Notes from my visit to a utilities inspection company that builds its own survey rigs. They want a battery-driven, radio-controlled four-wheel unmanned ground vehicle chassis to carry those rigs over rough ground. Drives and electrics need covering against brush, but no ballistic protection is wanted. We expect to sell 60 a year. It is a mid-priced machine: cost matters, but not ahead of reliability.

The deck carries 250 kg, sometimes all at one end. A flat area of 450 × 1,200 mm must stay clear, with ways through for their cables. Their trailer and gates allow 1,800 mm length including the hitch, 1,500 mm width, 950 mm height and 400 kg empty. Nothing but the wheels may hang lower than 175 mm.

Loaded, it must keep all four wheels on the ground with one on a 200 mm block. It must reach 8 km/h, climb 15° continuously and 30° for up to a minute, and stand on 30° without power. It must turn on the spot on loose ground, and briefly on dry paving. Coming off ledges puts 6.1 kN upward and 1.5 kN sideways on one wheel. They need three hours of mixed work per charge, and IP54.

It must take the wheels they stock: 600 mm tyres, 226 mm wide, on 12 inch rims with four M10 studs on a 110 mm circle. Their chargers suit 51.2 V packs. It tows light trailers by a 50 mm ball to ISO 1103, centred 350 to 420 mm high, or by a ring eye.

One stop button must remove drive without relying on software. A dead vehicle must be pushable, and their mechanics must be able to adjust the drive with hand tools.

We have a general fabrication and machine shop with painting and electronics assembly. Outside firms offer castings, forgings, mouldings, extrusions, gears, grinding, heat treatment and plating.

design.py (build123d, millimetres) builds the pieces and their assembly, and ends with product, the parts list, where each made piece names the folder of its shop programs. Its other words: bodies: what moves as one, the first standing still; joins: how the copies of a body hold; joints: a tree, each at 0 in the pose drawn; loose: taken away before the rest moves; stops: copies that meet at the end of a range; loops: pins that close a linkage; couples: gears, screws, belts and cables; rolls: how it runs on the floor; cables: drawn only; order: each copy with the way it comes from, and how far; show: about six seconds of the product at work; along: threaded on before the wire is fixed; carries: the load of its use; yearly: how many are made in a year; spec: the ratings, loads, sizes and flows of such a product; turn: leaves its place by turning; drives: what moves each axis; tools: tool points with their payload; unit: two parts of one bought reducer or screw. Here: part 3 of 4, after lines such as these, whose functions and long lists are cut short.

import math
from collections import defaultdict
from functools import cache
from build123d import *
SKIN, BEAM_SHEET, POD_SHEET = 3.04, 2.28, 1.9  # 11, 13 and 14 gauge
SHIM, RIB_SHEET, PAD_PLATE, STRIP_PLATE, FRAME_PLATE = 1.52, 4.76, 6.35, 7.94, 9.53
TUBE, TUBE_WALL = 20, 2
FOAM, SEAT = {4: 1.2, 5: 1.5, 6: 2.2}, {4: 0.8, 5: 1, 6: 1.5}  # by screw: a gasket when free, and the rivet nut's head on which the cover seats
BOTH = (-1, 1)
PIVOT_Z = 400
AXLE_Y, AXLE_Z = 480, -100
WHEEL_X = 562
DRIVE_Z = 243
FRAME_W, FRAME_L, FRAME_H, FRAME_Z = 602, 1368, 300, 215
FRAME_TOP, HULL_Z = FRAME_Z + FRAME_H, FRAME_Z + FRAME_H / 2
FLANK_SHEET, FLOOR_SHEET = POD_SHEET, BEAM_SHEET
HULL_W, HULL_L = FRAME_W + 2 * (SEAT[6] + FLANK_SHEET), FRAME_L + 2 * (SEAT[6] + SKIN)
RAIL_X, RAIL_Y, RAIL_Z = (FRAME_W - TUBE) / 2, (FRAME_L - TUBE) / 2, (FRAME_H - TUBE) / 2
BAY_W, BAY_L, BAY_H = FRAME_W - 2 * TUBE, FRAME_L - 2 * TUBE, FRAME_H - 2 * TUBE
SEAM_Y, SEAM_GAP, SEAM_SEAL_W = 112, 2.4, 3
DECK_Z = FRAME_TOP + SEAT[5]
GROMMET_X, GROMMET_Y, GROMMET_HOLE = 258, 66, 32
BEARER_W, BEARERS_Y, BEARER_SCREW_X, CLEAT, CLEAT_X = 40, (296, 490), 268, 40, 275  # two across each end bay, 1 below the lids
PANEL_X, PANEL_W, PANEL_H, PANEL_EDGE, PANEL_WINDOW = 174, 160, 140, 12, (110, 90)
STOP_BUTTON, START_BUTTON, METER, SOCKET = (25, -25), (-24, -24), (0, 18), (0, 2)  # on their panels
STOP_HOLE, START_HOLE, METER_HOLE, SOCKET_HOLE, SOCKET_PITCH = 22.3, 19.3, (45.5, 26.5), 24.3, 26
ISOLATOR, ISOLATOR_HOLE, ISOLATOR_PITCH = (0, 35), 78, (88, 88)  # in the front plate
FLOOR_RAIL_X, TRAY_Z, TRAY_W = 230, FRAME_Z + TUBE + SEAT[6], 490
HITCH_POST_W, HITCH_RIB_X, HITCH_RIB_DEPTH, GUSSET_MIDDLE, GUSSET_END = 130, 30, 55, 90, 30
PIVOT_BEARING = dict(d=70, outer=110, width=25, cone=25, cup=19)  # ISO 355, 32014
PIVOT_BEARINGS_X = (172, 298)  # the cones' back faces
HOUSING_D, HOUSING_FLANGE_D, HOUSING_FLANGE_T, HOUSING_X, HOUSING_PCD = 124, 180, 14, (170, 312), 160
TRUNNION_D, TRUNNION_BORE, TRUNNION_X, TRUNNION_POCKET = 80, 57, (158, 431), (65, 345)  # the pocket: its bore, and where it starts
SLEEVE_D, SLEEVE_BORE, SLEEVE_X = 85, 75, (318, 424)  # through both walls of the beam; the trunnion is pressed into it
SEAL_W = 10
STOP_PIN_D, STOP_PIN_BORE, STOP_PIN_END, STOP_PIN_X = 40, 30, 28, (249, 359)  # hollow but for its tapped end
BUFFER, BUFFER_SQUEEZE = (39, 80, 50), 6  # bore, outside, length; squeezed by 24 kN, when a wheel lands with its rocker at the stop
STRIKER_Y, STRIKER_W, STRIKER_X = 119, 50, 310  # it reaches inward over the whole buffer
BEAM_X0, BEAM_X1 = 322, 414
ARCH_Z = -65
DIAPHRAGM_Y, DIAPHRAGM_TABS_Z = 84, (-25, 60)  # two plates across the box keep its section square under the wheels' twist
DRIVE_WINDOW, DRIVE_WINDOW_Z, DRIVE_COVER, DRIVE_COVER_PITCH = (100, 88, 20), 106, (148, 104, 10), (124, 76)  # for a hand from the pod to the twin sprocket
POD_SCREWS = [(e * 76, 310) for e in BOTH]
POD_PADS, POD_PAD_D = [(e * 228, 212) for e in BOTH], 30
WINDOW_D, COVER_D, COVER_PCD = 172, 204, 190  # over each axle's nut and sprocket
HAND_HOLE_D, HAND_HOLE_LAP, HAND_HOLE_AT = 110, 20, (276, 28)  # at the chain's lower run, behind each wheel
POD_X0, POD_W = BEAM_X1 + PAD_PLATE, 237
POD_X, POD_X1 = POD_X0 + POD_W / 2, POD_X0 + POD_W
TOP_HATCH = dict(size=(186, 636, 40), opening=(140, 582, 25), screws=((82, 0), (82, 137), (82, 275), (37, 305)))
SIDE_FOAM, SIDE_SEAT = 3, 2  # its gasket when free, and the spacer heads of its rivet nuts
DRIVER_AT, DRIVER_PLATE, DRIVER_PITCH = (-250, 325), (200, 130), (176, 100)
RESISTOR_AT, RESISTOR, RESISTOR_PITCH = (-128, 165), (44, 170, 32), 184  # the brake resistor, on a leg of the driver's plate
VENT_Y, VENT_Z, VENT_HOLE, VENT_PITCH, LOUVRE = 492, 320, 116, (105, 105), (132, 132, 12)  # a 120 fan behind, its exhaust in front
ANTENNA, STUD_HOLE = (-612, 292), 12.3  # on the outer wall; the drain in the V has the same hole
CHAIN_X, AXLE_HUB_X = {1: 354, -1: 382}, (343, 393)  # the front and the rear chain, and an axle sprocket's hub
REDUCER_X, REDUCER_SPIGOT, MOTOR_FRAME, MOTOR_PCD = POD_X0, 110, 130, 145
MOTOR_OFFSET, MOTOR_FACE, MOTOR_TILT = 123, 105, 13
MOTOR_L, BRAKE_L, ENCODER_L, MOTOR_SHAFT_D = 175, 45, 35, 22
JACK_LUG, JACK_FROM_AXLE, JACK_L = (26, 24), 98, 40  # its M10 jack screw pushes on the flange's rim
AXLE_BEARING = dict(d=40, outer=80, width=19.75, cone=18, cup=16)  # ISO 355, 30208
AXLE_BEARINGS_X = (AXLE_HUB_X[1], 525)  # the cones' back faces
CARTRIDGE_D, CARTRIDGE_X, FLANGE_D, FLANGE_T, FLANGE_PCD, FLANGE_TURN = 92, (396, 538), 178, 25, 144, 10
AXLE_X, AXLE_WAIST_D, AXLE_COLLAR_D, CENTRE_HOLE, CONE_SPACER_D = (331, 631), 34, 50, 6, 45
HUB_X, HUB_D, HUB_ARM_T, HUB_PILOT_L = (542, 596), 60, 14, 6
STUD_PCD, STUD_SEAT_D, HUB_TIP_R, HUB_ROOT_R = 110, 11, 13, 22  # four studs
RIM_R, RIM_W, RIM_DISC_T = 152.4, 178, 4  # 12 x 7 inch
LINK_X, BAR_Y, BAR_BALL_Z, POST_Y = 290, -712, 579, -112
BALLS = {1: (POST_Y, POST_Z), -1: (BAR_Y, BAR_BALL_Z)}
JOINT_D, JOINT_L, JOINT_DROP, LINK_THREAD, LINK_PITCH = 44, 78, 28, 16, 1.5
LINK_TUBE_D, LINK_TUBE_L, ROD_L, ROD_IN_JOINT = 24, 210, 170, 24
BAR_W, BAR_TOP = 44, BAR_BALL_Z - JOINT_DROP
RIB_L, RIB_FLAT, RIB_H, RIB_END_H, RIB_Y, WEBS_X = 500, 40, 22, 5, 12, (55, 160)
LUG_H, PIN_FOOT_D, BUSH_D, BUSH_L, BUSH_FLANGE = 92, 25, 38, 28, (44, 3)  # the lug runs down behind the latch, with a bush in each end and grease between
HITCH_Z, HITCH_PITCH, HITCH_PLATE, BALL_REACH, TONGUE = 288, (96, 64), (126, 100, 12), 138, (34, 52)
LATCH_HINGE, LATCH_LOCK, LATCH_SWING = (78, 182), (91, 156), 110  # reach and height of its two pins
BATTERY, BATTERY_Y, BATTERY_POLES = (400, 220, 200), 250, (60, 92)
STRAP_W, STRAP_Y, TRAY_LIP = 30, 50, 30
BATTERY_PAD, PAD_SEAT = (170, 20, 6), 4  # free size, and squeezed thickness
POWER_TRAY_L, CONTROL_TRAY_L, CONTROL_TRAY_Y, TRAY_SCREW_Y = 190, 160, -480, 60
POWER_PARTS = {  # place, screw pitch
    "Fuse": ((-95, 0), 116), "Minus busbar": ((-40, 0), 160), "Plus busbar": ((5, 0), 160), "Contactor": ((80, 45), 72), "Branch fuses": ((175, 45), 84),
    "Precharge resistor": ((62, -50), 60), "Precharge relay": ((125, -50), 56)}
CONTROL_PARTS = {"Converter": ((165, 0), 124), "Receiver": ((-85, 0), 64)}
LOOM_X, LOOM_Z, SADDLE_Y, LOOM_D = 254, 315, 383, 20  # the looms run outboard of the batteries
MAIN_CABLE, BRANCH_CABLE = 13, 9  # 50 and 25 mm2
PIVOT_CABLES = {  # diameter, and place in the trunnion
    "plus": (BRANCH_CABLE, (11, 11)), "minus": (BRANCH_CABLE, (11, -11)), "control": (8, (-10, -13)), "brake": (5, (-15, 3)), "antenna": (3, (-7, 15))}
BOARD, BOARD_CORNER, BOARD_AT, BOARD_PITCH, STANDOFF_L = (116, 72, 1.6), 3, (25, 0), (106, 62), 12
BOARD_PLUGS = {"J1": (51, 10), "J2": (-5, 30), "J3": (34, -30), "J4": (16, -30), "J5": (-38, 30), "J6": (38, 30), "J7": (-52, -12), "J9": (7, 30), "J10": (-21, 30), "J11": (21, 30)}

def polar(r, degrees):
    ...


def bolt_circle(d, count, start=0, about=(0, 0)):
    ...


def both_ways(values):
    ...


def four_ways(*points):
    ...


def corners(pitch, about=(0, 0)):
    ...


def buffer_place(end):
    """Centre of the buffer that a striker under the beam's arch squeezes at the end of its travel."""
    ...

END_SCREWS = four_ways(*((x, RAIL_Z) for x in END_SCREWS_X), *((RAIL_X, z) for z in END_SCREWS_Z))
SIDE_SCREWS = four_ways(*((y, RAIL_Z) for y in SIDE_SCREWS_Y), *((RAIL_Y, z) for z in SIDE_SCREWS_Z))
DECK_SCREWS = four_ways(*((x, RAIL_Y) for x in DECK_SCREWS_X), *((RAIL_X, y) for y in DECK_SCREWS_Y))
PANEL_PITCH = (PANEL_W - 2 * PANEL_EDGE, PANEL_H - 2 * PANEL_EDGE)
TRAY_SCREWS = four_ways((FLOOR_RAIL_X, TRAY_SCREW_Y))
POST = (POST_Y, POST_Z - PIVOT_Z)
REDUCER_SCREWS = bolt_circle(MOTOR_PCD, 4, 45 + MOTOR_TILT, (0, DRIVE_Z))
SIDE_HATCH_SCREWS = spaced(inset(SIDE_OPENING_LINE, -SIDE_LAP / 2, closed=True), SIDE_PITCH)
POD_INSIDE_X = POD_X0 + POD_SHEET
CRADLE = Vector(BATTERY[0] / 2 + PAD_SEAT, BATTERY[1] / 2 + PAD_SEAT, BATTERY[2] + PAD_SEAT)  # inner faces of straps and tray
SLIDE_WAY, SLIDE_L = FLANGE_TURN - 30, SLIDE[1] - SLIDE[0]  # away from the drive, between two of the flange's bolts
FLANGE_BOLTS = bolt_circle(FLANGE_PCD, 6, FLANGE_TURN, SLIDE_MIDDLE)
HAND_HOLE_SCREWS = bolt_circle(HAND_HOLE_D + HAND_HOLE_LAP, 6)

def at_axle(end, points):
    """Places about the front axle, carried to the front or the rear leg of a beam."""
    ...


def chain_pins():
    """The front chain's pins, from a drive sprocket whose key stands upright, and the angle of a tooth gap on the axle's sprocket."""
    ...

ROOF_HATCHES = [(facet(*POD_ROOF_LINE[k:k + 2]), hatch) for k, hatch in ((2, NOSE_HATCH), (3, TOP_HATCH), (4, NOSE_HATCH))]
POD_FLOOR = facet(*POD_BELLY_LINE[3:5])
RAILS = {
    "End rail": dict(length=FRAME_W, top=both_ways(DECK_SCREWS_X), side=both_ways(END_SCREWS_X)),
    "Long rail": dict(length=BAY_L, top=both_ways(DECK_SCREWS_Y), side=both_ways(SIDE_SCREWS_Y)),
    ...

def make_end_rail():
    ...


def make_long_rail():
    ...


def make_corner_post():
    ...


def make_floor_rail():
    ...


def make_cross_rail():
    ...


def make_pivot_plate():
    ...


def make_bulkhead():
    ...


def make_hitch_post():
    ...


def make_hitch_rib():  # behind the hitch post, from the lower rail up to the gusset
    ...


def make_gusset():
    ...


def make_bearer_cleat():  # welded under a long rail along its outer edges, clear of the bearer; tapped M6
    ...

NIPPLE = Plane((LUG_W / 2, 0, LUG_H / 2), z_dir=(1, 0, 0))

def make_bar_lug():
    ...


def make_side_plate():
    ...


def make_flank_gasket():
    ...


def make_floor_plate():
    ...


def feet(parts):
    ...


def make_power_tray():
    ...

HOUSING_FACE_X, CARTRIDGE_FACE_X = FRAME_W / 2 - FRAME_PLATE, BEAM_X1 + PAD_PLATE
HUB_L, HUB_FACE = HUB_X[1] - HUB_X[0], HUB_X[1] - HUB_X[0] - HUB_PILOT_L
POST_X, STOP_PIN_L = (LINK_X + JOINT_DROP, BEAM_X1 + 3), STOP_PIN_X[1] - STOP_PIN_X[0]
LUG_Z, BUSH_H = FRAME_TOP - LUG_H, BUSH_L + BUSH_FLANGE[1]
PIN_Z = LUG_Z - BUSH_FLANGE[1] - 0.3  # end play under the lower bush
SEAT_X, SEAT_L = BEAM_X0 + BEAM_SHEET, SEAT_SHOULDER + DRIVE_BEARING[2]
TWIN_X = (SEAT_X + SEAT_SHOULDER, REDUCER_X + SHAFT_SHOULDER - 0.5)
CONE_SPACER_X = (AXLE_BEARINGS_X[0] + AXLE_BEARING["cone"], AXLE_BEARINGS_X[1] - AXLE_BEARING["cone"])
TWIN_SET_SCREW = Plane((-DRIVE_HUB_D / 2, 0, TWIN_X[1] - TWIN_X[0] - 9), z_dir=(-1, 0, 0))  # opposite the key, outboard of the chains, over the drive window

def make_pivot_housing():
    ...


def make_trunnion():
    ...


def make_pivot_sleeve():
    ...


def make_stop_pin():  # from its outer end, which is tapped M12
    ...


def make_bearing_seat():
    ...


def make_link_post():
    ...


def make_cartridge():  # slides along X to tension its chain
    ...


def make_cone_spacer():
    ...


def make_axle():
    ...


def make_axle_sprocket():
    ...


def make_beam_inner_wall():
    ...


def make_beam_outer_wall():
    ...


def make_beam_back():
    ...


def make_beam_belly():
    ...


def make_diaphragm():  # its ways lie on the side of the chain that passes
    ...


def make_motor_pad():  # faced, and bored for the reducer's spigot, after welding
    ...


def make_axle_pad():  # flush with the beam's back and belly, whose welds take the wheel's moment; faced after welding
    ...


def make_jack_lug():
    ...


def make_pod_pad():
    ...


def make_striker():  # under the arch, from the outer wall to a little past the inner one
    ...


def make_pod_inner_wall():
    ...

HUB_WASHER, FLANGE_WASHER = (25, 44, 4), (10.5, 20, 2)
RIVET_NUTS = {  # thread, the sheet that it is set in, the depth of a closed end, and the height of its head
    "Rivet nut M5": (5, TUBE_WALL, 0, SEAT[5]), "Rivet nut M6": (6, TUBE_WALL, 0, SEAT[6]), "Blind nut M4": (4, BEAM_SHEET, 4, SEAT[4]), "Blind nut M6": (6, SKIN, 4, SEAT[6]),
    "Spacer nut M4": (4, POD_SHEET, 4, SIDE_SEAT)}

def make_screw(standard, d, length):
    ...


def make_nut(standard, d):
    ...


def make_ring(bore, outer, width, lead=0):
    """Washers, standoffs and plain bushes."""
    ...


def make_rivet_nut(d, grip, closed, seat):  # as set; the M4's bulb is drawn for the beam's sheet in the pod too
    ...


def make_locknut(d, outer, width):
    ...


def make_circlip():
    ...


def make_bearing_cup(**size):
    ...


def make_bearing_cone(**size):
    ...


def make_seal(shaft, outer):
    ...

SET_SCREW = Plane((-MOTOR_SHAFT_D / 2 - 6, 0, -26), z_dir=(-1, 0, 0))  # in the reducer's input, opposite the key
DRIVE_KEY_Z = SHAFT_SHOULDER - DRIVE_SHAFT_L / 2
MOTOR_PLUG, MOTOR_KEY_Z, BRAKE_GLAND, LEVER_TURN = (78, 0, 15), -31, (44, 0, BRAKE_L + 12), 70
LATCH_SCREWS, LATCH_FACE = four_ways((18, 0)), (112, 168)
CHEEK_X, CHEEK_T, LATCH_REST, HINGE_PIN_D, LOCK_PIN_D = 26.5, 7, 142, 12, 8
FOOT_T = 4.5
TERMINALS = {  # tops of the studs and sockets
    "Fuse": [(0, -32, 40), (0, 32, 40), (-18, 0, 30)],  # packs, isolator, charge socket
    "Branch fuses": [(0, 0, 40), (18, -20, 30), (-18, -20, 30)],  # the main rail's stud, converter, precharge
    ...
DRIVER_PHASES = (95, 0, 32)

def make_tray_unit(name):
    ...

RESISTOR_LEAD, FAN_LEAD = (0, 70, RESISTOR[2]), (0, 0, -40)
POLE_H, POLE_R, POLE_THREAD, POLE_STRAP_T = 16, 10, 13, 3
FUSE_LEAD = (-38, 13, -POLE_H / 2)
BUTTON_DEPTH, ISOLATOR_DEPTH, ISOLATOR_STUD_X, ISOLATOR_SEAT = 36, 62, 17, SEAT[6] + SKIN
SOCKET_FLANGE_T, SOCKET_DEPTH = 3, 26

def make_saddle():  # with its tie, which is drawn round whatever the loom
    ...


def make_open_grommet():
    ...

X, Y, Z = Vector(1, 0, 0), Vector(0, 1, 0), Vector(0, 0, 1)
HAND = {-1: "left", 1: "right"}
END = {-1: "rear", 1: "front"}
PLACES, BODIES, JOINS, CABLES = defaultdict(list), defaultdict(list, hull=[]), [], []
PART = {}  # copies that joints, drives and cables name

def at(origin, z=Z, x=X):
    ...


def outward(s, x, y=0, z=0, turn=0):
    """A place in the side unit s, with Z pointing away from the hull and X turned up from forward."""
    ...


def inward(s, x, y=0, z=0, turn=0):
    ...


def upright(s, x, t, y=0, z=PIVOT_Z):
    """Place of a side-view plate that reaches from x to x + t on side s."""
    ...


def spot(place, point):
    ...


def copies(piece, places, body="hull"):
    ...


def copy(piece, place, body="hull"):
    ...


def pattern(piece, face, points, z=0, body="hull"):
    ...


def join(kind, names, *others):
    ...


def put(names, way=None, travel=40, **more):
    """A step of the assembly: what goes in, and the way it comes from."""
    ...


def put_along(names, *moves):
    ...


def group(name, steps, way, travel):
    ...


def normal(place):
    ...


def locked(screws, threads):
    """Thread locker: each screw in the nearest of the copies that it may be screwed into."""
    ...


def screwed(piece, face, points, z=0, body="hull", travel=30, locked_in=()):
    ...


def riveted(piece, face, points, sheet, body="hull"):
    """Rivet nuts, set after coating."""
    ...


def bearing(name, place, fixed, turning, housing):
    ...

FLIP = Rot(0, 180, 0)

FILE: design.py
# ---------------------------------------------------------------- assembly: hull

def hull_frame():
    """MIG welded, then powder coated."""
    low, high = HULL_Z - RAIL_Z, HULL_Z + RAIL_Z
    end_rails = lambda z, turn: copies("End rail", [Pos(0, e * RAIL_Y, z) * Rot(0, 0, 90 + 90 * e) * turn for e in BOTH])
    long_rails = lambda z, turn: copies("Long rail", [Pos(s * RAIL_X, 0, z) * Rot(0, 0, 90 * s) * turn for s in BOTH])
    low_ends = end_rails(low, FLIP)
    low_longs = join("weld", long_rails(low, FLIP), *low_ends)
    floor_rails = join("weld", copies("Floor rail", [at((s * FLOOR_RAIL_X, 0, low), Z, Y) for s in BOTH]), *low_ends)
    high_ends = end_rails(high, Rot())
    high_longs = join("weld", long_rails(high, Rot()), *high_ends)
    posts = [join("weld", copy("Corner post", at((s * RAIL_X, e * RAIL_Y, HULL_Z), s * X, s * e * Z)), low_ends[e > 0], high_ends[e > 0]) for e in BOTH for s in BOTH]
    PART["pivot plates"] = plates = [join("weld", copy("Pivot plate", upright(s, HOUSING_FACE_X, FRAME_PLATE, z=HULL_Z)), low_longs[s > 0], high_longs[s > 0]) for s in BOTH]
    bulkheads = join("weld", copies("Bulkhead", [at((0, e * SEAM_Y + BEAM_SHEET / 2, HULL_Z), -Y) for e in BOTH]), *plates, *floor_rails)
    cross_rails = join("weld", copies("Cross rail", [Pos(0, e * SEAM_Y, high) for e in BOTH]), *high_longs)
    PART["bearer cleats"] = [join("weld", copy("Bearer cleat", at((s * CLEAT_X, y, high - TUBE / 2 - PAD_PLATE), Z, s * X)), high_longs[s > 0]) for s in BOTH for y in both_ways(BEARERS_Y)]
    JOINS.extend([a, b, "weld"] for a, b in zip(bulkheads, cross_rails))
    PART["stop pins"] = {(s, e): join("weld", copy("Stop pin", inward(s, STOP_PIN_X[1], *buffer_place(e))), plates[s > 0], bulkheads[e > 0]) for s in BOTH for e in BOTH}
    behind = Vector(0, PAD_PLATE - FRAME_L / 2)
    post = join("weld", copy("Hitch post", at(behind + HULL_Z * Z, -Y)), low_ends[0], high_ends[0])
    PART["hitch nuts"] = join("weld", pattern("Nut M12", at(behind + HITCH_Z * Z, Y), corners(HITCH_PITCH)), post)
    gusset = join("weld", copy("Gusset", Pos(0, -BAY_L / 2, high - RIB_SHEET / 2)), high_ends[0], *high_longs)
    ribs = join("weld", copies("Hitch rib", [upright(s, HITCH_RIB_X - RIB_SHEET / 2, RIB_SHEET, behind.Y, FRAME_Z + TUBE) for s in BOTH]), post, gusset, low_ends[0], high_ends[0])
    PART["lug"] = join("weld", copy("Bar lug", Pos(0, BAR_Y, LUG_Z)), post, high_ends[0])
    return [put(low_ends[0]), put(low_longs + floor_rails, Y), put(low_ends[1], Y), put(posts + plates + [post], Z), put(ribs, Y), put(PART["hitch nuts"], Y),
            put(bulkheads, Z, 300), *(put(pin, s * X, 120) for (s, _), pin in PART["stop pins"].items()),
            put(high_ends, Z), put(high_longs, Z), put(PART["bearer cleats"], -Z), put(cross_rails, Z), put(gusset, Z), put(PART["lug"], -Y)]


def frame_fittings():
    """Rivet nuts in every rail; those of the skins open only into their own tube. Grommets in the bulkheads."""
    steps = []
    for piece, drilled in RAILS.items():
        for k, place in enumerate(PLACES[piece], 1):
            for face, holes_at, d in ((Plane.XY, drilled.get("top"), drilled.get("top_d", 5)), (Plane.XZ, drilled.get("side"), 6)):
                if holes_at:
                    steps.append(riveted(f"Rivet nut M{d}", place * face.offset(TUBE / 2).location, [(x, 0) for x in holes_at], f"{piece}-{k}"))
    for k, place in enumerate(PLACES["Bulkhead"], 1):
        steps.append(put(join("snap", pattern("Open grommet", place, [(s * LOOM_X, LOOM_Z - HULL_Z) for s in BOTH]), f"Bulkhead-{k}"), Y, 12))
    saddles = [Pos(s * FLOOR_RAIL_X, e * SADDLE_Y, TRAY_Z) * Rot(0, 0, 90 - 90 * s) for s in BOTH for e in BOTH]
    return [*steps, put(copies("Saddle", saddles), Z), screwed("Button screw M6x16", Pos(0, 0, TRAY_Z), four_ways((FLOOR_RAIL_X, SADDLE_Y)), 3)]


def hull_skins():
    under = Pos(0, 0, FRAME_Z) * FLIP
    steps = [put(copy("Deck gasket", under), -Z), put(copy("Floor plate", under * Pos(0, 0, SEAT[5])), -Z), screwed("Button screw M5x16", under, DECK_SCREWS, SEAT[5] + FLOOR_SHEET)]
    for s in BOTH:
        steps += [put(copy("Flank gasket", upright(s, FRAME_W / 2, FOAM[6], z=HULL_Z)), s * X, 60), put(copy("Side plate", upright(s, HULL_W / 2 - FLANK_SHEET, FLANK_SHEET, z=HULL_Z)), s * X, 60),
                  screwed("Button screw M6x16", at((s * HULL_W / 2, 0, HULL_Z), s * X, Y), SIDE_SCREWS)]
    return steps


def tray(piece, y, units, more=lambda tray: []):
    face = Pos(0, y, TRAY_Z + SKIN)
    sheet = copy(piece, Pos(0, y, TRAY_Z))
    nuts = copies("Clinch nut M4", [face * Pos(*foot, -SKIN) * FLIP for foot in feet(units)])
    steps = [put(sheet), put(join("press", nuts, sheet), -Z, 10), *more(sheet)]
    for name, (place, _) in units.items():
        steps.append(put(copy(name, face * Pos(place)), Z))
    steps.append(screwed("Button screw M4x10", face, feet(units), FOOT_T))
    return [*group(piece.lower(), steps, Z, 300), screwed("Button screw M6x16", face, TRAY_SCREWS)]


def controller(sheet):
    under = Pos(BOARD_AT[0], CONTROL_TRAY_Y + BOARD_AT[1], TRAY_Z)
    board = under * Pos(0, 0, STANDOFF_L)
    return [put(join("press", pattern("Standoff", under, corners(BOARD_PITCH)), sheet), -Z), put(copy("Controller board", board), Z),
            screwed("Button screw M3x6", board, corners(BOARD_PITCH), BOARD[2])]


def padded(piece, place, pads):
    """A tray or strap with its self-adhesive pads, lowered into the hull."""
    sheet = copy(piece, place)
    return group(sheet.lower(), [put(sheet), *(put(join("glue", copy("Battery pad", pad), sheet), normal(pad), 20) for pad in pads)], Z, 300)


def batteries():
    steps = []
    for e in BOTH:
        y, floor = e * BATTERY_Y, TRAY_Z + SKIN
        pack = Pos(0, y, floor) * Rot(0, 0, 90 + 90 * e)
        pole = pack * Pos(-BATTERY_POLES[0], BATTERY_POLES[1], BATTERY[2] + POLE_H)
        lips = [at((0, y + k * CRADLE.Y, TRAY_Z + TRAY_LIP - 1 - BATTERY_PAD[1] / 2), -k * Y) for k in BOTH]
        steps += [*padded("Battery tray", at((0, y, TRAY_Z), X, Y), lips), put(copy("Battery", pack), Z, 300),
                  put(copy("Terminal fuse", pole), Z), screwed("Bolt M8x12", pole, [(0, 0)], POLE_STRAP_T)]
        for v in (y - STRAP_Y, y + STRAP_Y):
            legs = [at((s * CRADLE.X, v, floor + BATTERY[2] / 2), -s * X, Z) for s in BOTH]
            steps += padded("Battery strap", at((0, v, floor), -Y), [*legs, at((0, v, floor + CRADLE.Z), -Z)])
        steps.append(screwed("Button screw M6x20", Pos(0, y, floor + SKIN), four_ways((FLOOR_RAIL_X, STRAP_Y))))
    return steps


def panel_part(piece, face, point, nut, t=SKIN, body="hull", way_out=()):
    """A part that goes through a plate from outside, with its nut behind."""
    return [put(copy(piece, face * Pos(point), body), normal(face), 50), put_along(copy(nut, face * Pos(*point, -t) * FLIP, body), -60 * normal(face), *way_out)]


def end_plates():
    rear, front = at((0, -HULL_L / 2, HULL_Z), -Y), at((0, HULL_L / 2, HULL_Z), Y, -X)
    plate = copy("Rear plate", rear * Pos(0, 0, -SKIN))
    nuts = [p for s in BOTH for p in corners(PANEL_PITCH, (s * PANEL_X, 0))]
    left, right = (rear * Pos(s * PANEL_X, 0, SEAT[6]) for s in BOTH)
    switches, socket = right * Pos(0, 0, SKIN), left * Pos(*SOCKET, SKIN)
    panel = copy("Switch panel", right)
    on_frame, nose, isolator = Pos(0, 0, -SKIN - SEAT[6]), copy("Front plate", front * Pos(0, 0, -SKIN)), front * Pos(ISOLATOR)
    return [
        put([copy("Rear gasket", rear * on_frame), copy("Hitch shim", rear * on_frame * Pos(0, HITCH_Z - HULL_Z))], -Y, 60),
        put(plate, -Y, 60), screwed("Button screw M6x16", rear, END_SCREWS), riveted("Blind nut M6", rear, nuts, plate),
        put(pattern("Panel gasket", rear, four_ways((PANEL_X, 0))), -Y),
        *group("switch panel", [put(panel), *panel_part("Stop button", switches, STOP_BUTTON, "Panel nut M22"), *panel_part("Start button", switches, START_BUTTON, "Panel nut M19"),
                                put(join("snap", copy("Voltmeter", switches * Pos(METER)), panel), -Y)], -Y, 50),
        *group("socket panel", [put(copy("Socket panel", left)), put(copy("Charge socket", socket), -Y),
                                screwed("Button screw M3x6", socket, corners((SOCKET_PITCH, SOCKET_PITCH)), SOCKET_FLANGE_T)], -Y, 50),
        screwed("Button screw M6x16", rear, nuts, SEAT[6] + SKIN), put(copy("Front gasket", front * on_frame), Y),
        *group("front plate", [put(nose), riveted("Blind nut M6", isolator, corners(ISOLATOR_PITCH), nose), put(copy("Isolator", isolator), Y, 90),
                               screwed("Button screw M6x16", isolator, corners(ISOLATOR_PITCH), ISOLATOR_SEAT)], Y, 90),
        screwed("Button screw M6x16", front, END_SCREWS)]


def deck():
    """The lids squeeze a rubber cord between their edges. With the links in place, each lid slides out forward under them."""
    face = Pos(0, 0, DECK_Z)
    lid = copy("Front lid", face)
    bearers = copies("Lid bearer", [Pos(0, y, FRAME_TOP - TUBE / 2) for y in both_ways(BEARERS_Y)])
    return [put(bearers, Z),
            screwed("Button screw M6x10", Pos(0, 0, FRAME_TOP - TUBE + TUBE_WALL), four_ways(*((BEARER_SCREW_X, y) for y in BEARERS_Y)), locked_in=PART["bearer cleats"]),
            put(copy("Deck gasket", Pos(0, 0, FRAME_TOP)), Z),
            *group("front lid", [put(lid), put(join("snap", pattern("Grommet", face, four_ways((GROMMET_X, GROMMET_Y))), lid), Z),
                                 put(join("glue", copy("Seam seal", face * Pos(0, -SEAM_Y)), lid), -Y, 10)], Z, 40),
            put(copy("Rear lid", face), Z), screwed("Button screw M5x16", face, DECK_SCREWS, SKIN)]


def pivot_housing(s):
    rocker = f"{HAND[s]} rocker"
    housing = join("glue", copy("Pivot housing", outward(s, HOUSING_X[0])), PART["pivot plates"][s > 0])
    inner, first = bearing("Pivot bearing", outward(s, PIVOT_BEARINGS_X[0]), "hull", rocker, housing)
    outer, second = bearing("Pivot bearing", inward(s, PIVOT_BEARINGS_X[1]), "hull", rocker, housing)
    PART["pivot cones", s] = inner, outer
    seal = join("press", copy("Pivot seal", outward(s, HOUSING_X[1] - SEAL_W - 1)), housing)
    steps = [{"group": f"{HAND[s]} pivot", "steps": [put(housing), first, second, put(seal, s * X)]}, put_along(f"@{HAND[s]} pivot", -45 * s * X, 220 * Z),
             screwed("Cap screw M10x25", outward(s, FRAME_W / 2), bolt_circle(HOUSING_PCD, 8, 22.5), locked_in=[housing])]
    for e in BOTH:
        end, pin = outward(s, STOP_PIN_X[1], *buffer_place(e)), PART["stop pins"][s, e]
        PART["buffer", s, e] = join("press", copy("Buffer", end * Pos(0, 0, -BUFFER[2])), pin)
        steps += [put(PART["buffer", s, e], s * X, 60), put(copy("End washer", end), s * X), screwed("Bolt M12x25", end, [(0, 0)], RIB_SHEET, locked_in=[pin])]
    return steps


# ---------------------------------------------------------------- assembly: side units

def beam(s, rocker):
    """MIG welded: seat, bands and diaphragms on the inner wall, then the outer wall with its nuts, all located by their tabs; ground flush along its edges.
    Its pads are faced, and sleeve, reducer pilot and seat bored, in one set-up; the jack lugs follow, then the powder, and last the ground trunnion."""
    out, middle = s * X, upright(s, (BEAM_X0 + BEAM_X1) / 2, 0)
    outer, inner = copy("Beam outer wall", upright(s, BEAM_X1 - BEAM_SHEET, BEAM_SHEET), rocker), copy("Beam inner wall", upright(s, BEAM_X0, BEAM_SHEET), rocker)
    seat = join("weld", copy("Bearing seat", outward(s, SEAT_X, 0, DRIVE_Z), rocker), inner)
    back = join("weld", copy("Beam back", middle, rocker), outer, inner)
    belly = join("weld", copy("Beam belly", middle, rocker), outer, inner, back)
    across = [at(middle.position + e * (DIAPHRAGM_Y + s * POD_SHEET / 2) * Y, -s * e * Y, s * e * X) for e in BOTH]
    diaphragms = join("weld", copies("Diaphragm", across, rocker), inner, outer, back, belly)
    behind = lambda piece, points: join("weld", copies(piece, [inward(s, BEAM_X1 - BEAM_SHEET, *point) for point in points], rocker), outer)
    nuts = {"reducer": behind("Nut M8", REDUCER_SCREWS), **{e: behind("Nut M10", at_axle(e, FLANGE_BOLTS)) for e in BOTH}}
    pad = join("weld", copy("Motor pad", upright(s, BEAM_X1, PAD_PLATE), rocker), outer)
    pod_pads = join("weld", copies("Pod pad", [outward(s, BEAM_X1, *place) for place in POD_PADS], rocker), outer)
    axle_pads = join("weld", copies("Axle pad", [at((s * BEAM_X1 + (s - e) * PAD_PLATE / 2, e * AXLE_Y, PIVOT_Z + AXLE_Z), e * X, e * Y) for e in BOTH], rocker), outer)
    lugs = [join("weld", copy("Jack lug", jack(s, e) * Pos(0, 0, JACK_FROM_AXLE), rocker), axle_pads[e > 0]) for e in BOTH]
    strikers = join("weld", copies("Striker", [Pos(s * (STRIKER_X + BEAM_X1) / 2, e * STRIKER_Y, PIVOT_Z + ARCH_Z - FRAME_PLATE) for e in BOTH], rocker), belly, inner, outer)
    sleeve = join("weld", copy("Pivot sleeve", outward(s, SLEEVE_X[0]), rocker), pad, inner)
    post = join("weld", copy("Link post", outward(s, POST_X[0], *POST), rocker), outer, inner)
    trunnion = join("press", copy("Trunnion", outward(s, TRUNNION_X[0]), rocker), sleeve)
    join("press", PART["pivot cones", s], trunnion)
    PART.update({("walls", s): (inner, outer), ("motor pad", s): pad, ("pod pads", s): pod_pads, ("axle pads", s): axle_pads, ("nuts", s): nuts,
                 ("strikers", s): strikers, ("trunnion", s): trunnion, ("post", s): post})
    return [put(inner), put(seat, out), put(back, out), put(belly, out), put(diaphragms, out, 100), *group(f"{HAND[s]} outer wall", [put(outer), put(sum(nuts.values(), []), -out)], out, 40),
            put(post, -out, 120), put([pad, *pod_pads, *axle_pads], out), put(sleeve, out, 120), put(strikers, -Z), put(lugs, out), put(trunnion, -out, 130),
            put(join("snap", copy("Circlip", outward(s, SLEEVE_X[1]), rocker), trunnion), out, 20)]


def jack(s, e):
    """On an axle, level with the middle of its flange; Z points along the slide toward the drive."""
    y, z = polar(1, SLIDE_WAY)
    return at((s * (CARTRIDGE_FACE_X + JACK_LUG[0] / 2), e * AXLE_Y, PIVOT_Z + AXLE_Z), (0, -e * y, -z), X)


def axle(s, e, rocker):
    """The nut clamps sprocket, cones and spacer against the axle's collar. To tension the chain, the wheel comes off, the flange's bolts are slackened,
    and the jack screw pushes the cartridge along its slots; it then takes the chain's pull."""
    wheel, out, turn = f"{HAND[s]} {END[e]} wheel", s * X, 90 - e * (90 - chain_pins()[1])
    on_axis = lambda x, way=outward: way(s, x, e * AXLE_Y, AXLE_Z, turn)
    cartridge = copy("Cartridge", outward(s, CARTRIDGE_X[0], e * AXLE_Y, AXLE_Z, e * SLIDE_WAY), rocker)
    shaft, spacer = copy("Axle", on_axis(AXLE_X[0]), wheel), copy("Cone spacer", on_axis(CONE_SPACER_X[0]), wheel)
    inner, first = bearing("Axle bearing", on_axis(AXLE_BEARINGS_X[0]), rocker, wheel, cartridge)
    outer, second = bearing("Axle bearing", on_axis(AXLE_BEARINGS_X[1], inward), rocker, wheel, cartridge)
    join("press", [inner, outer], shaft)
    join("glue", cartridge, PART["axle pads", s][e > 0])
    seal = join("press", copy("Axle seal", on_axis(CARTRIDGE_X[1] - SEAL_W - 1), rocker), cartridge)
    PART["axle sprocket", s, e] = copy("Axle sprocket", on_axis(AXLE_HUB_X[0]) if e > 0 else on_axis(AXLE_HUB_X[1], inward), wheel)
    PART["hub place", s, e] = on_axis(HUB_X[0])
    on_flange = lambda piece, x: copies(piece, [outward(s, CARTRIDGE_FACE_X + FLANGE_T + x, *p) for p in at_axle(e, FLANGE_BOLTS)], rocker)
    screw = [put(copy("Jack screw", jack(s, e) * Pos(0, 0, FLANGE_D / 2 + JACK_L), rocker)),
             put(copy("Jack nut", jack(s, e) * Pos(0, 0, JACK_FROM_AXLE + FRAME_PLATE), rocker), -normal(jack(s, e)))]
    return [*group(f"{HAND[s]} {END[e]} axle", [put(cartridge), first, put(spacer, out, 140), second, put(seal, out), put(shaft, out, 220)], out, 110),
            put(on_flange("Washer M10", 0), out), put(locked(on_flange("Bolt M10x45", FLANGE_WASHER[2]), PART["nuts", s][e]), out, 60),
            *group(f"{HAND[s]} {END[e]} jack", screw, normal(jack(s, e)), 25),
            put(PART["axle sprocket", s, e], -out, 80), put(copy("Axle locknut", on_axis(AXLE_HUB_X[0], inward), wheel), -out)]


def twin_sprocket(s, rocker):
    """It goes in through the reducer's pilot hole and stands in its own bearing, so the chains are laid on it in view, and stay on when a reducer is drawn."""
    body, out, place = f"{HAND[s]} drive", s * X, outward(s, TWIN_X[0], 0, DRIVE_Z, 90)
    PART["twin sprocket", s] = copy("Twin sprocket", place, body)
    rings = [join("press", copy("Drive bearing inner", place, body), PART["twin sprocket", s]), copy("Drive bearing outer", place, rocker)]
    return group(f"{HAND[s]} twin sprocket", [put(PART["twin sprocket", s]), put(rings, -out)], out, 110)

def chain_case(s, e, rocker):
    """A hand in the drive window feeds both ends of the chain through the diaphragm; they run down the leg, and are joined at the hand hole.
    The axle's cover has hexagon screws for a spanner in the gap beside the hull;
    with link and buffer off, the beam swings 18 degrees or more, and the axle's nut comes clear below the floor."""
    PART["chain", s, e] = copy("Chain", at((s * CHAIN_X[e], 0, PIVOT_Z), e * X, e * Y), rocker)
    steps = [put(PART["chain", s, e], in_place="threaded")]
    window, hand_hole = inward(s, BEAM_X0, e * AXLE_Y, AXLE_Z), outward(s, BEAM_X1, e * HAND_HOLE_AT[0], HAND_HOLE_AT[1])
    for wall, face, points, gasket, cover, screw in zip(PART["walls", s], (window, hand_hole), (bolt_circle(COVER_PCD, 6), HAND_HOLE_SCREWS),
                                                        ("Axle cover gasket", "Chain gasket"), ("Axle cover", "Chain hatch"), ("Bolt M4x12", "Button screw M4x12")):
        steps += [riveted("Blind nut M4", face, points, wall, rocker), put(copy(gasket, face, rocker), normal(face), 20),
                  put(copy(cover, face * Pos(0, 0, SEAT[4]), rocker), normal(face), 20), screwed(screw, face, points, SEAT[4] + POD_SHEET, rocker)]
    return steps


def pod(s, rocker):
    """TIG welded, ground flush along its edges, then powder coated. The fan blows 150 m3/h over driver, reducer and motor: their 750 W at rated load warm it by 15 K."""
    out, middle = s * X, upright(s, POD_X, 0)
    inner, outer = copy("Pod inner wall", upright(s, POD_X0, POD_SHEET), rocker), copy("Pod outer wall", upright(s, POD_X1 - POD_SHEET, POD_SHEET), rocker)
    plate = join("weld", copy("Driver plate", upright(s, POD_INSIDE_X, PAD_PLATE, DRIVER_AT[0], PIVOT_Z + DRIVER_AT[1]), rocker), inner)
    roof = join("weld", copy("Pod roof", middle, rocker), inner, outer)
    belly = join("weld", copy("Pod belly", middle, rocker), inner, outer, roof)
    fittings = [riveted("Blind nut M4", middle * face.location, four_ways(*hatch["screws"]), roof, rocker) for face, hatch in ROOF_HATCHES]
    fittings.append(put(join("crimp", copies("Spacer nut M4", [outward(s, POD_X1, *p) for p in SIDE_HATCH_SCREWS], rocker), outer), out, 20))
    for e, piece in zip(BOTH, ("Filter fan", "Exhaust filter")):
        vent = at((s * POD_X1, e * VENT_Y, PIVOT_Z + VENT_Z), out, s * Y)
        fittings += [riveted("Blind nut M4", vent, corners(VENT_PITCH), outer, rocker), put(copy("Vent gasket", vent, rocker), out), put(copy(piece, vent * Pos(0, 0, SEAT[4]), rocker), out, 50),
                     screwed("Button screw M4x12", vent, corners(VENT_PITCH), SEAT[4] + POD_SHEET, rocker)]
    for piece, face, to_opening in (("Antenna", outward(s, POD_X1, *ANTENNA), 300 * Y + 45 * Z), ("Breather", middle * POD_FLOOR.location, 100 * Z)):
        fittings += panel_part(piece, face, (0, 0), "Panel nut M12", POD_SHEET, rocker, (to_opening, 160 * out))
    screws = [screw for points, pads in ((POD_PADS, PART["pod pads", s]), (POD_SCREWS, [PART["motor pad", s]]))
              for screw in locked(copies("Button screw M6x10", [outward(s, POD_INSIDE_X, *p) for p in points], rocker), pads)]
    join("glue", inner, PART["motor pad", s], *PART["pod pads", s])
    return [*group(f"{HAND[s]} pod", [put(inner), put(plate, out), put(roof, out), put(belly, out), put(outer, out), *fittings], out, 200), put(screws, out, 30)]


def drive_unit(s, rocker):
    out, shaft_body, rotor_body = s * X, f"{HAND[s]} drive", f"{HAND[s]} rotor"
    along, up = Vector(0, *polar(1, MOTOR_TILT)), Vector(0, *polar(1, MOTOR_TILT + 90))
    flange, on_shaft = outward(s, REDUCER_X, 0, DRIVE_Z, MOTOR_TILT), lambda x: outward(s, x, 0, DRIVE_Z, 90)
    PART["motor place", s] = motor = at(spot(flange, (MOTOR_FACE, 0, MOTOR_OFFSET)), along, up)
    PART["brake place", s], PART["encoder place", s] = motor * Pos(0, 0, MOTOR_L), at(spot(motor, (0, 0, MOTOR_L + BRAKE_L)), along, out)
    PART["shaft", s], PART["input", s] = copy("Reducer shaft", on_shaft(REDUCER_X), shaft_body), copy("Reducer input", motor, rotor_body)
    PART["stator", s], PART["rotor", s] = copy("Motor stator", motor, rocker), copy("Motor rotor", motor, rotor_body)
    keyed_motor = [put([PART["stator", s], PART["rotor", s], copy("Motor brake", PART["brake place", s], rocker), copy("Motor encoder", PART["encoder place", s], rocker)]),
                   put(join("press", copy("Motor key", motor * Pos(0, 0, MOTOR_KEY_Z), rotor_body), PART["rotor", s]), up, 70)]
    case = copy("Reducer case", flange, rocker)
    steps = [put([case, PART["shaft", s], PART["input", s]]),
             *group(f"{HAND[s]} motor", keyed_motor, along, 70), screwed("Cap screw M8x25", motor, bolt_circle(MOTOR_PCD, 4, 45), 12, rocker, locked_in=[case]),
             screwed("Set screw M6x6", motor * SET_SCREW.location, [(0, 0)], 0, rotor_body, 60, [PART["input", s]]),
             put(join("press", copy("Drive key", on_shaft(REDUCER_X + DRIVE_KEY_Z), shaft_body), PART["shaft", s]), Z, 20)]
    cover = outward(s, POD_INSIDE_X, 0, DRIVE_WINDOW_Z)
    return [*group(f"{HAND[s]} drive unit", steps, out, 340), screwed("Cap screw M8x30", flange, bolt_circle(MOTOR_PCD, 4, 45), 12, rocker, 40, PART["nuts", s]["reducer"]),
            put_along(join("glue", copy("Set screw M8x10", on_shaft(TWIN_X[0]) * TWIN_SET_SCREW.location, shaft_body), PART["twin sprocket", s]), -100 * Z, 340 * out),
            put(copy("Drive cover", cover, rocker), out), screwed("Button screw M6x10", cover, corners(DRIVE_COVER_PITCH), POD_SHEET, rocker, locked_in=[PART["motor pad", s]])]


def driver(s, rocker):
    out, x = s * X, POD_INSIDE_X + PAD_PLATE
    PART["driver place", s], PART["resistor place", s] = place, resistor = outward(s, x, *DRIVER_AT), at((s * x, RESISTOR_AT[0], PIVOT_Z + RESISTOR_AT[1]), out, s * Y)
    return [put_along(copy("Brake resistor", resistor, rocker), 40 * out, 40 * Y + 20 * Z, 220 * out), screwed("Button screw M4x10", resistor, corners((0, RESISTOR_PITCH)), FOOT_T, rocker),
            put_along(copy("Motor driver", place, rocker), 40 * out, 50 * Y + 5 * Z, 220 * out), screwed("Button screw M4x10", place, corners(DRIVER_PITCH), FOOT_T, rocker)]


def side_unit(s):
    """The trunnion is drawn into its cones by a rod through its bore; the locknut sets their preload."""
    rocker = f"{HAND[s]} rocker"
    steps = [*beam(s, rocker), *twin_sprocket(s, rocker)]
    for build in (axle, chain_case):
        steps += [step for e in BOTH for step in build(s, e, rocker)]
    steps += [*pod(s, rocker), *driver(s, rocker), *drive_unit(s, rocker)]
    return [*group(f"{HAND[s]} side unit", steps, s * X, 220), put_along(copy("Pivot locknut", inward(s, PIVOT_BEARINGS_X[0]), rocker), -25 * s * X, 200 * Z),
            put_along(join("press", copy("Cable plug", upright(s, TRUNNION_X[0] + 2, 8), rocker), PART["trunnion", s]), -25 * s * X, 200 * Z)]


def hatches(s):
    rocker, steps = f"{HAND[s]} rocker", []
    for face, hatch in ROOF_HATCHES:
        place, kind = upright(s, POD_X, 0) * face.location, "Top" if hatch is TOP_HATCH else "Nose"
        steps += [put(copy(f"{kind} gasket", place, rocker), normal(place)), put(copy(f"{kind} hatch", place * Pos(0, 0, SEAT[4]), rocker), normal(place)),
                  screwed("Button screw M4x12", place, four_ways(*hatch["screws"]), SEAT[4] + POD_SHEET, rocker)]
    return [*steps, put(copy("Side gasket", upright(s, POD_X1, SIDE_FOAM), rocker), s * X), put(copy("Side hatch", upright(s, POD_X1 + SIDE_SEAT, POD_SHEET), rocker), s * X),
            put(copies("Button screw M4x12", [outward(s, POD_X1 + SIDE_SEAT + POD_SHEET, *p) for p in SIDE_HATCH_SCREWS], rocker), s * X, 30)]


def wheel(s, e):
    body, out, place = f"{HAND[s]} {END[e]} wheel", s * X, PART["hub place", s, e]
    studs, hub = bolt_circle(STUD_PCD, 4), copy("Hub", place, body)
    PART["tyre", s, e] = copy("Tyre", at((s * WHEEL_X, e * AXLE_Y, PIVOT_Z + AXLE_Z), X, -Y), body)
    return [*group(f"{HAND[s]} {END[e]} hub", [put(hub), put(join("press", pattern("Wheel stud", place, studs, HUB_FACE - HUB_ARM_T, body), hub), -out, 50)], out, 100),
            put(copy("Washer M24", place * Pos(0, 0, HUB_L), body), out), put(copy("Locknut M24", place * Pos(0, 0, HUB_L + HUB_WASHER[2]), body), out),
            put([copy("Rim", place * Pos(0, 0, WHEEL_X - HUB_X[0]), body), PART["tyre", s, e]], out, 260),
            screwed("Wheel nut", place, studs, HUB_FACE + RIM_DISC_T, body)]


# ---------------------------------------------------------------- assembly: linkage and hitch

def balance_bar():
    """Welded with preheat, zinc plated and baked, then powder coated but for the pin. 250 kg on the middle of one lid presses the upper bush with 12 MPa."""
    body, top = "balance bar", Pos(0, BAR_Y, BAR_TOP)
    strip = copy("Bar strip", top * Pos(0, 0, -STRIP_PLATE), body)
    pin = join("weld", copy("Bar pin", Pos(0, BAR_Y, PIN_Z), body), strip)
    ribs = join("weld", copies("Bar rib", [at((0, BAR_Y + e * RIB_Y + RIB_SHEET / 2, BAR_TOP), -Y) for e in BOTH], body), strip)  # six stitches each, their beads not drawn
    webs = [name for piece, x in zip(("Inner web", "Outer web"), WEBS_X) for name in copies(piece, [upright(s, x - RIB_SHEET / 2, RIB_SHEET, BAR_Y, BAR_TOP) for s in BOTH], body)]
    join("weld", webs, *ribs)
    under = Pos(0, BAR_Y, PIN_Z) * FLIP
    upper, lower = copy("Bar bush", Pos(0, BAR_Y, FRAME_TOP - BUSH_L)), copy("Lower bush", Pos(0, BAR_Y, LUG_Z + BUSH_L) * FLIP)
    join("press", [upper, lower], PART["lug"])
    seal = join("press", copy("V-ring", Pos(0, BAR_Y, FRAME_TOP + BUSH_FLANGE[1]), body), pin)
    return [put(upper, Z), put(lower, -Z), screwed("Grease nipple", Pos(0, BAR_Y, LUG_Z) * NIPPLE.location, [(0, 0)]),
            *group("bar", [put(strip), put(pin, -Z), put(ribs, Z), put(webs, Z), put(seal, -Z, 120)], Z, 120),
            put(copy("End washer", under, body), -Y, 60), screwed("Bolt M12x25", under, [(0, 0)], RIB_SHEET, body, locked_in=[pin])]


def link(s):
    """The front stud is screwed into the beam, and the rear one swung down into the bar. The tube is turned to level the hull."""
    body, balls = f"{HAND[s]} link", {e: Vector(s * LINK_X, *ball) for e, ball in BALLS.items()}
    middle, forward = (balls[1] + balls[-1]) / 2, (balls[1] - balls[-1]).normalized()
    up, stud_nut = X.cross(forward), copy("Nut M16", Pos(s * LINK_X, BAR_Y, BAR_TOP - STRIP_PLATE) * FLIP, "balance bar")
    steps = [put(copy("Link tube", at(middle + forward * LINK_TUBE_L / 2, -forward, up), body))]
    for e, nut, dome, carrier in ((1, "Jam nut", -s * X, f"{HAND[s]} rocker"), (-1, "Left-hand jam nut", up, "balance bar")):
        end, way, seated = END[e].title(), e * forward, at(balls[e], dome if e > 0 else Z, -e * Y)
        socket, stud = copy(f"{end} socket", at(balls[e], dome, -way), body), copy(f"{end} stud", seated, carrier)
        join("glue", stud, PART["post", s] if e > 0 else stud_nut)
        steps += [put(join("glue", copy(f"{end} rod", at(balls[e] - way * (JOINT_L - ROD_IN_JOINT), -way, up), body), socket), way),
                  put(copy(nut, at(middle + way * LINK_TUBE_L / 2, way, up), body), way, 160), put([socket, stud, copy(f"{end} boot", seated, carrier)], way)]
    return [{"group": body, "steps": steps}, put("@" + body, -s * X, 40, turn={"at": list(balls[1]), "axis": [1, 0, 0], "angle": -8}), put(stud_nut, -Z, 20)]


HITCH_AT = Pos(0, -HULL_L / 2, HITCH_Z)
on_hitch = lambda x, reach, height: spot(HITCH_AT, (x, -reach, height))


def hitch():
    """The ball goes in under the open latch."""
    ball = Pos(on_hitch(0, BALL_REACH, TONGUE[1]))
    PART["hitch"] = body, latch = copy("Hitch body", HITCH_AT), copy("Hitch latch", HITCH_AT, "hitch latch")
    steps = [put([body, latch, copy("Lock pin", at(on_hitch(CHEEK_X + CHEEK_T, *LATCH_LOCK), X, Y), "lock pin")]),
             put(copy("Tow ball", ball), Z, 60, aside={latch: [0, 60, 90]}), put(copy("Nut M20", Pos(on_hitch(0, BALL_REACH, TONGUE[0])) * FLIP), -Z),
             screwed("Button screw M6x8", at(on_hitch(0, *LATCH_FACE), -Y), LATCH_SCREWS, body="hitch latch")]
    return [*group("hitch", steps, -Y, 80), screwed("Bolt M12x35", at(on_hitch(0, HITCH_PLATE[2], 0), -Y), corners(HITCH_PITCH), travel=45, locked_in=PART["hitch nuts"])]


ORDER = [*hull_frame(), *frame_fittings(), *hull_skins(), *tray("Power tray", 0, POWER_PARTS), *pivot_housing(-1), *pivot_housing(1), *side_unit(-1), *side_unit(1),
         *tray("Control tray", CONTROL_TRAY_Y, CONTROL_PARTS, controller), *batteries(), *end_plates(), *deck(), *hatches(-1), *hatches(1),
         *balance_bar(), *link(-1), *link(1), *hitch(), *(step for s in BOTH for e in BOTH for step in wheel(s, e))]


# ---------------------------------------------------------------- harness

def cable(d, colour, *points, body="hull", then=None):
    """A cable through corners, bent at 3.2 diameters; then: (index, body) from which it lies on another body."""
    points, through = [Vector(p) for p in points], []
    ways = [(b - a).normalized() for a, b in zip(points, points[1:])]
    for k, point in enumerate(points):
        into, onward = ways[max(k - 1, 0)], ways[min(k, len(ways) - 1)]
        on, reach = then[1] if then and k >= then[0] else body, 3.2 * d * math.tan(math.radians(into.get_angle(onward)) / 2)
        stations = [(point - into * reach, into), (point + onward * reach, onward)] if reach > 0.1 else [(point, into)]
        through += [[on, [round(v, 2) for v in p], [round(v, 4) for v in way]] for p, way in stations]
    CABLES.append({"d": d, "finish": f"{colour} rubber", "through": through})


def terminals(piece):
    return [spot(PLACES[piece][0], point) for point in TERMINALS[piece]]


def above(point, z):
    return Vector(point.X, point.Y, z)


def board_plug(name):
    return spot(PLACES["Controller board"][0], (*BOARD_PLUGS[name], BOARD[2]))


def arch(d, colour, a, b, z):
    cable(d, colour, a, above(a, z), above(b, z), b)


def loom(s, e, across, up, into=40):
    """Corners of one lane, from an end bay down through the saddle, and through the bulkhead's grommet into the middle bay."""
    x, low = s * (LOOM_X + across), TRAY_Z + LOOM_D / 2 + 2.5 + up
    return [Vector(x, e * y, z) for y, z in ((SADDLE_Y + 50 - 2 * up, low), (SADDLE_Y - 40, low), (SEAM_Y + 50, LOOM_Z + up), (SEAM_Y - into, LOOM_Z + up))]


def beside(post, toward):
    """Where a lug leaves a stud sideways."""
    return post + (above(toward, post.Z) - post).normalized() * 9 - 7 * Z


def from_rear(d, colour, start, z, lane, *points, **more):
    """Up from a socket on the control tray, over to its lane, and through the loom to the middle bay."""
    cable(d, colour, start, above(start, z), above(lane[0], z), *lane, *points, **more)


def main_rail():
    (fuse_in, fuse_out, _), (stud, _, _), (contactor_in, contactor_out, _) = map(terminals, ("Fuse", "Branch fuses", "Contactor"))
    minus, plus = terminals("Minus busbar"), terminals("Plus busbar")[0]
    for pack, fuse, e in zip(PLACES["Battery"], PLACES["Terminal fuse"], BOTH):
        start, end = spot(fuse, FUSE_LEAD), fuse_in + 4.6 * e * X
        cable(BRANCH_CABLE, "red", start, start - 25 * e * Y, above(end, start.Z), end)
        pole, end = spot(pack, (*BATTERY_POLES, BATTERY[2] + POLE_H / 2)), minus[0 if e < 0 else -1]
        cable(BRANCH_CABLE, "black", pole + (above(end, pole.Z) - pole).normalized() * POLE_R, above(end, pole.Z), end)
    for s, post in zip(BOTH, (fuse_out, stud)):
        lug, lane = spot(PLACES["Isolator"][0], (-s * (ISOLATOR_STUD_X + 11), 0, -ISOLATOR_DEPTH - 11)), loom(s, 1, 0, 0, SEAM_Y - post.Y)
        cable(MAIN_CABLE, "red", lug, Vector(s * LOOM_X, lug.Y, lug.Z), *lane, beside(post, lane[-1]))
    for a, b in ((stud, contactor_in), (contactor_out, plus)):
        cable(MAIN_CABLE, "red", beside(a, b), beside(b, a))


def branches():
    (_, to_converter, to_relay), relay, resistor, contactor, minus, converter = map(terminals, (
        "Branch fuses", "Precharge relay", "Precharge resistor", "Contactor", "Minus busbar", "Converter"))
    arch(4, "red", to_relay, relay[0], 288)
    arch(4, "red", relay[1], resistor[0], 288)
    arch(6, "red", resistor[1], contactor[1], 302)
    for k, colour, end, lane, z in ((0, "red", to_converter, (2.5, -6.5, 76), 300), (1, "black", minus[4], (6.5, -2.5, 110), 314)):
        lane = loom(1, -1, *lane)
        from_rear(4, colour, converter[k], 310 + 10 * k, lane, above(end, z), end)
        back = spot(PLACES["Voltmeter"][0], (5 - 10 * k, 0, -20))
        cable(3, colour, back, back + 60 * Y, above(converter[k] - 6 * Y, back.Z), converter[k] - 6 * Y)
    for k, colour, end, lane, z in ((1, "red", terminals("Fuse")[2], (5, 3, 112), 305), (-1, "black", minus[1], (4.5, -4, 98), 311)):
        back, lane = spot(PLACES["Charge socket"][0], (5 * k, 0, -SOCKET_DEPTH)), loom(-1, -1, *lane)
        cable(6, colour, back, back + 60 * Y, above(lane[0], back.Z), *lane, *([Vector(-75, lane[-1].Y, z)] if k < 0 else []), above(end, z), end)
    arch(6, "black", converter[2], board_plug("J1"), 305)
    arch(4, "black", terminals("Receiver")[0], board_plug("J7"), 290)
    for plug, coil, lane, z, top in (("J2", contactor[2], (5.5, 4.5, 88), 345, 325), ("J9", relay[2], (2, 0.5, 70), 336, 305)):
        from_rear(4, "black", board_plug(plug), z, loom(1, -1, *lane), above(coil, top), coil)
    for piece, plug, z in (("Stop button", "J3", 340), ("Start button", "J4", 355)):
        back, end = spot(PLACES[piece][0], (0, 0, -BUTTON_DEPTH)), board_plug(plug)
        cable(5, "black", back, back + 40 * Y, above(end, z), end)


def side_leads(s):
    """Five of them pass the trunnion, and twist just inboard of it as the rocker swings."""
    rocker, k, driver = f"{HAND[s]} rocker", s > 0, PART["driver place", s]
    fan, control, plus, minus, resistor, encoder = (spot(driver, p) for p in TERMINALS["Motor driver"])
    aside = lambda point, x: Vector(s * x, point.Y, point.Z)
    bore = {name: Vector(0, y, PIVOT_Z + z) for name, (_, (y, z)) in PIVOT_CABLES.items()}
    through = lambda name, x: [aside(bore[name], v) for v in (TRUNNION_X[0], TRUNNION_X[1], x)]
    for name, colour, stud, socket, x in (("plus", "red", terminals("Plus busbar")[1 + k], plus, 545), ("minus", "black", terminals("Minus busbar")[2 + k], minus, 609)):
        cable(BRANCH_CABLE, colour, stud, above(stud, bore[name].Z), aside(bore[name], 140), *through(name, x), aside(socket, x), socket, then=(3, rocker))
    gland, antenna = spot(PART["brake place", s], BRAKE_GLAND), spot(PLACES["Antenna"][k], (0, 0, -14))
    tail = gland + 35 * normal(PART["brake place", s])
    for name, start, z, lane, rise, x, rest in (
            ("control", board_plug("J6" if k else "J5"), 300, (-4.5, -3, 38), 110, 578, [aside(control, 578), control]),
            ("brake", board_plug("J11" if k else "J10"), 322, (-5, 4.5, 54), 134, 622, [aside(tail, 622), tail, gland]),
            ("antenna", terminals("Receiver")[1 + k], 354, (0, 8.5, 46), 122, 598, [Vector(s * 598, -270, antenna.Z - 30), aside(antenna, 598), antenna])):
        lane = loom(s, -1, *lane)
        from_rear(PIVOT_CABLES[name][0], "grey", start, z, lane, aside(lane[-1], rise), aside(bore[name], rise), *through(name, x), *rest, then=(9, rocker))
    for d, lead, socket, x in ((5, spot(PART["encoder place", s], (42, 0, ENCODER_L / 2)), encoder, 640), (8, spot(PART["resistor place", s], RESISTOR_LEAD), resistor, 528)):
        cable(d, "black", lead, aside(lead, x), aside(socket, x), socket, body=rocker)
    lead = spot(PLACES["Filter fan"][k], FAN_LEAD)
    cable(4, "black", lead, aside(lead, 570), aside(fan, 530), fan, body=rocker)
    motor, phases = PART["motor place", s], spot(driver, DRIVER_PHASES)
    cable(16, "orange", spot(motor, MOTOR_PLUG), spot(motor, Vector(MOTOR_PLUG) - 50 * Z), phases + 50 * Y, phases, body=rocker)


main_rail()
branches()
side_leads(-1)
side_leads(1)

if __name__ == "__main__":
    assembly = Compound(children=[
        *[place * make_end_rail() for place in PLACES["End rail"]],  # End rail
        *[place * make_long_rail() for place in PLACES["Long rail"]],  # Long rail
        *[place * make_floor_rail() for place in PLACES["Floor rail"]],  # Floor rail
        *[place * make_corner_post() for place in PLACES["Corner post"]],  # Corner post
        *[place * make_pivot_plate() for place in PLACES["Pivot plate"]],  # Pivot plate
        *[place * make_bulkhead() for place in PLACES["Bulkhead"]],  # Bulkhead
        *[place * make_cross_rail() for place in PLACES["Cross rail"]],  # Cross rail
        *[place * make_bearer_cleat() for place in PLACES["Bearer cleat"]],  # Bearer cleat
        *[place * make_hitch_post() for place in PLACES["Hitch post"]],  # Hitch post
        *[place * make_hitch_rib() for place in PLACES["Hitch rib"]],  # Hitch rib
        *[place * make_nut("ISO4032", 12) for place in PLACES["Nut M12"]],  # Nut M12
        *[place * make_gusset() for place in PLACES["Gusset"]],  # Gusset
        *[place * make_bar_lug() for place in PLACES["Bar lug"]],  # Bar lug
        *[place * make_stop_pin() for place in PLACES["Stop pin"]],  # Stop pin
        *[place * make_rivet_nut(*RIVET_NUTS["Rivet nut M5"]) for place in PLACES["Rivet nut M5"]],  # Rivet nut M5
        *[place * make_rivet_nut(*RIVET_NUTS["Rivet nut M6"]) for place in PLACES["Rivet nut M6"]],  # Rivet nut M6
        *[place * make_rivet_nut(*RIVET_NUTS["Blind nut M4"]) for place in PLACES["Blind nut M4"]],  # Blind nut M4
        *[place * make_rivet_nut(*RIVET_NUTS["Blind nut M6"]) for place in PLACES["Blind nut M6"]],  # Blind nut M6
        *[place * make_rivet_nut(*RIVET_NUTS["Spacer nut M4"]) for place in PLACES["Spacer nut M4"]],  # Spacer nut M4
        *[place * make_open_grommet() for place in PLACES["Open grommet"]],  # Open grommet
        *[place * make_saddle() for place in PLACES["Saddle"]],  # Saddle
        *[place * make_floor_plate() for place in PLACES["Floor plate"]],  # Floor plate
        *[place * make_flank_gasket() for place in PLACES["Flank gasket"]],  # Flank gasket
        *[place * make_side_plate() for place in PLACES["Side plate"]],  # Side plate
        *[place * make_screw("ISO7380", 6, 8) for place in PLACES["Button screw M6x8"]],  # Button screw M6x8
        *[place * make_power_tray() for place in PLACES["Power tray"]],  # Power tray
        *[place * make_tray_unit("Fuse") for place in PLACES["Fuse"]],  # Fuse
        *[place * make_tray_unit("Contactor") for place in PLACES["Contactor"]],  # Contactor
        *[place * make_tray_unit("Precharge relay") for place in PLACES["Precharge relay"]],  # Precharge relay
        *[place * make_tray_unit("Precharge resistor") for place in PLACES["Precharge resistor"]],  # Precharge resistor
        *[place * make_tray_unit("Plus busbar") for place in PLACES["Plus busbar"]],  # Plus busbar
        *[place * make_tray_unit("Minus busbar") for place in PLACES["Minus busbar"]],  # Minus busbar
        *[place * make_tray_unit("Branch fuses") for place in PLACES["Branch fuses"]],  # Branch fuses
        *[place * make_screw("ISO7380", 4, 12) for place in PLACES["Button screw M4x12"]],  # Button screw M4x12
        *[place * make_screw("ISO7380", 6, 16) for place in PLACES["Button screw M6x16"]],  # Button screw M6x16
        *[place * make_screw("ISO7380", 6, 20) for place in PLACES["Button screw M6x20"]],  # Button screw M6x20
        *[place * make_pivot_housing() for place in PLACES["Pivot housing"]],  # Pivot housing
        *[place * make_bearing_cup(**PIVOT_BEARING) for place in PLACES["Pivot bearing cup"]],  # Pivot bearing cup
        *[place * make_bearing_cone(**PIVOT_BEARING) for place in PLACES["Pivot bearing cone"]],  # Pivot bearing cone
        *[place * make_seal(TRUNNION_D, PIVOT_BEARING["outer"]) for place in PLACES["Pivot seal"]],  # Pivot seal
        *[place * make_screw("ISO4762", 10, 25) for place in PLACES["Cap screw M10x25"]],  # Cap screw M10x25
        *[place * make_ring(*BUFFER, 1) for place in PLACES["Buffer"]],  # Buffer
        *[place * make_beam_outer_wall() for place in PLACES["Beam outer wall"]],  # Beam outer wall
        *[place * make_beam_inner_wall() for place in PLACES["Beam inner wall"]],  # Beam inner wall
        *[place * make_beam_back() for place in PLACES["Beam back"]],  # Beam back
        *[place * make_beam_belly() for place in PLACES["Beam belly"]],  # Beam belly
        *[place * make_motor_pad() for place in PLACES["Motor pad"]],  # Motor pad
        *[place * make_axle_pad() for place in PLACES["Axle pad"]],  # Axle pad
        *[place * make_pod_pad() for place in PLACES["Pod pad"]],  # Pod pad
        *[place * make_striker() for place in PLACES["Striker"]],  # Striker
        *[place * make_trunnion() for place in PLACES["Trunnion"]],  # Trunnion
        *[place * make_link_post() for place in PLACES["Link post"]],  # Link post
        *[place * make_pivot_sleeve() for place in PLACES["Pivot sleeve"]],  # Pivot sleeve
        *[place * make_circlip() for place in PLACES["Circlip"]],  # Circlip
        *[place * make_diaphragm() for place in PLACES["Diaphragm"]],  # Diaphragm
        *[place * make_bearing_seat() for place in PLACES["Bearing seat"]],  # Bearing seat
        *[place * make_jack_lug() for place in PLACES["Jack lug"]],  # Jack lug
        *[place * make_screw("ISO4017", 10, JACK_L) for place in PLACES["Jack screw"]],  # Jack screw
        *[place * make_nut("ISO4035", 10) for place in PLACES["Jack nut"]],  # Jack nut
        *[place * make_cartridge() for place in PLACES["Cartridge"]],  # Cartridge
        *[place * make_axle() for place in PLACES["Axle"]],  # Axle
        *[place * make_bearing_cup(**AXLE_BEARING) for place in PLACES["Axle bearing cup"]],  # Axle bearing cup
        *[place * make_bearing_cone(**AXLE_BEARING) for place in PLACES["Axle bearing cone"]],  # Axle bearing cone
        *[place * make_seal(AXLE_COLLAR_D, AXLE_BEARING["outer"]) for place in PLACES["Axle seal"]],  # Axle seal
        *[place * make_cone_spacer() for place in PLACES["Cone spacer"]],  # Cone spacer
        *[place * make_ring(*FLANGE_WASHER) for place in PLACES["Washer M10"]],  # Washer M10
        *[place * make_axle_sprocket() for place in PLACES["Axle sprocket"]],  # Axle sprocket
        *[place * make_screw("ISO4017", 10, 45) for place in PLACES["Bolt M10x45"]],  # Bolt M10x45
        *[place * make_nut("ISO4032", 10) for place in PLACES["Nut M10"]],  # Nut M10
        *[place * make_nut("ISO4032", 8) for place in PLACES["Nut M8"]],  # Nut M8
        *[place * make_locknut(30, 45, 9) for place in PLACES["Axle locknut"]],  # Axle locknut
        *[place * make_pod_inner_wall() for place in PLACES["Pod inner wall"]],  # Pod inner wall
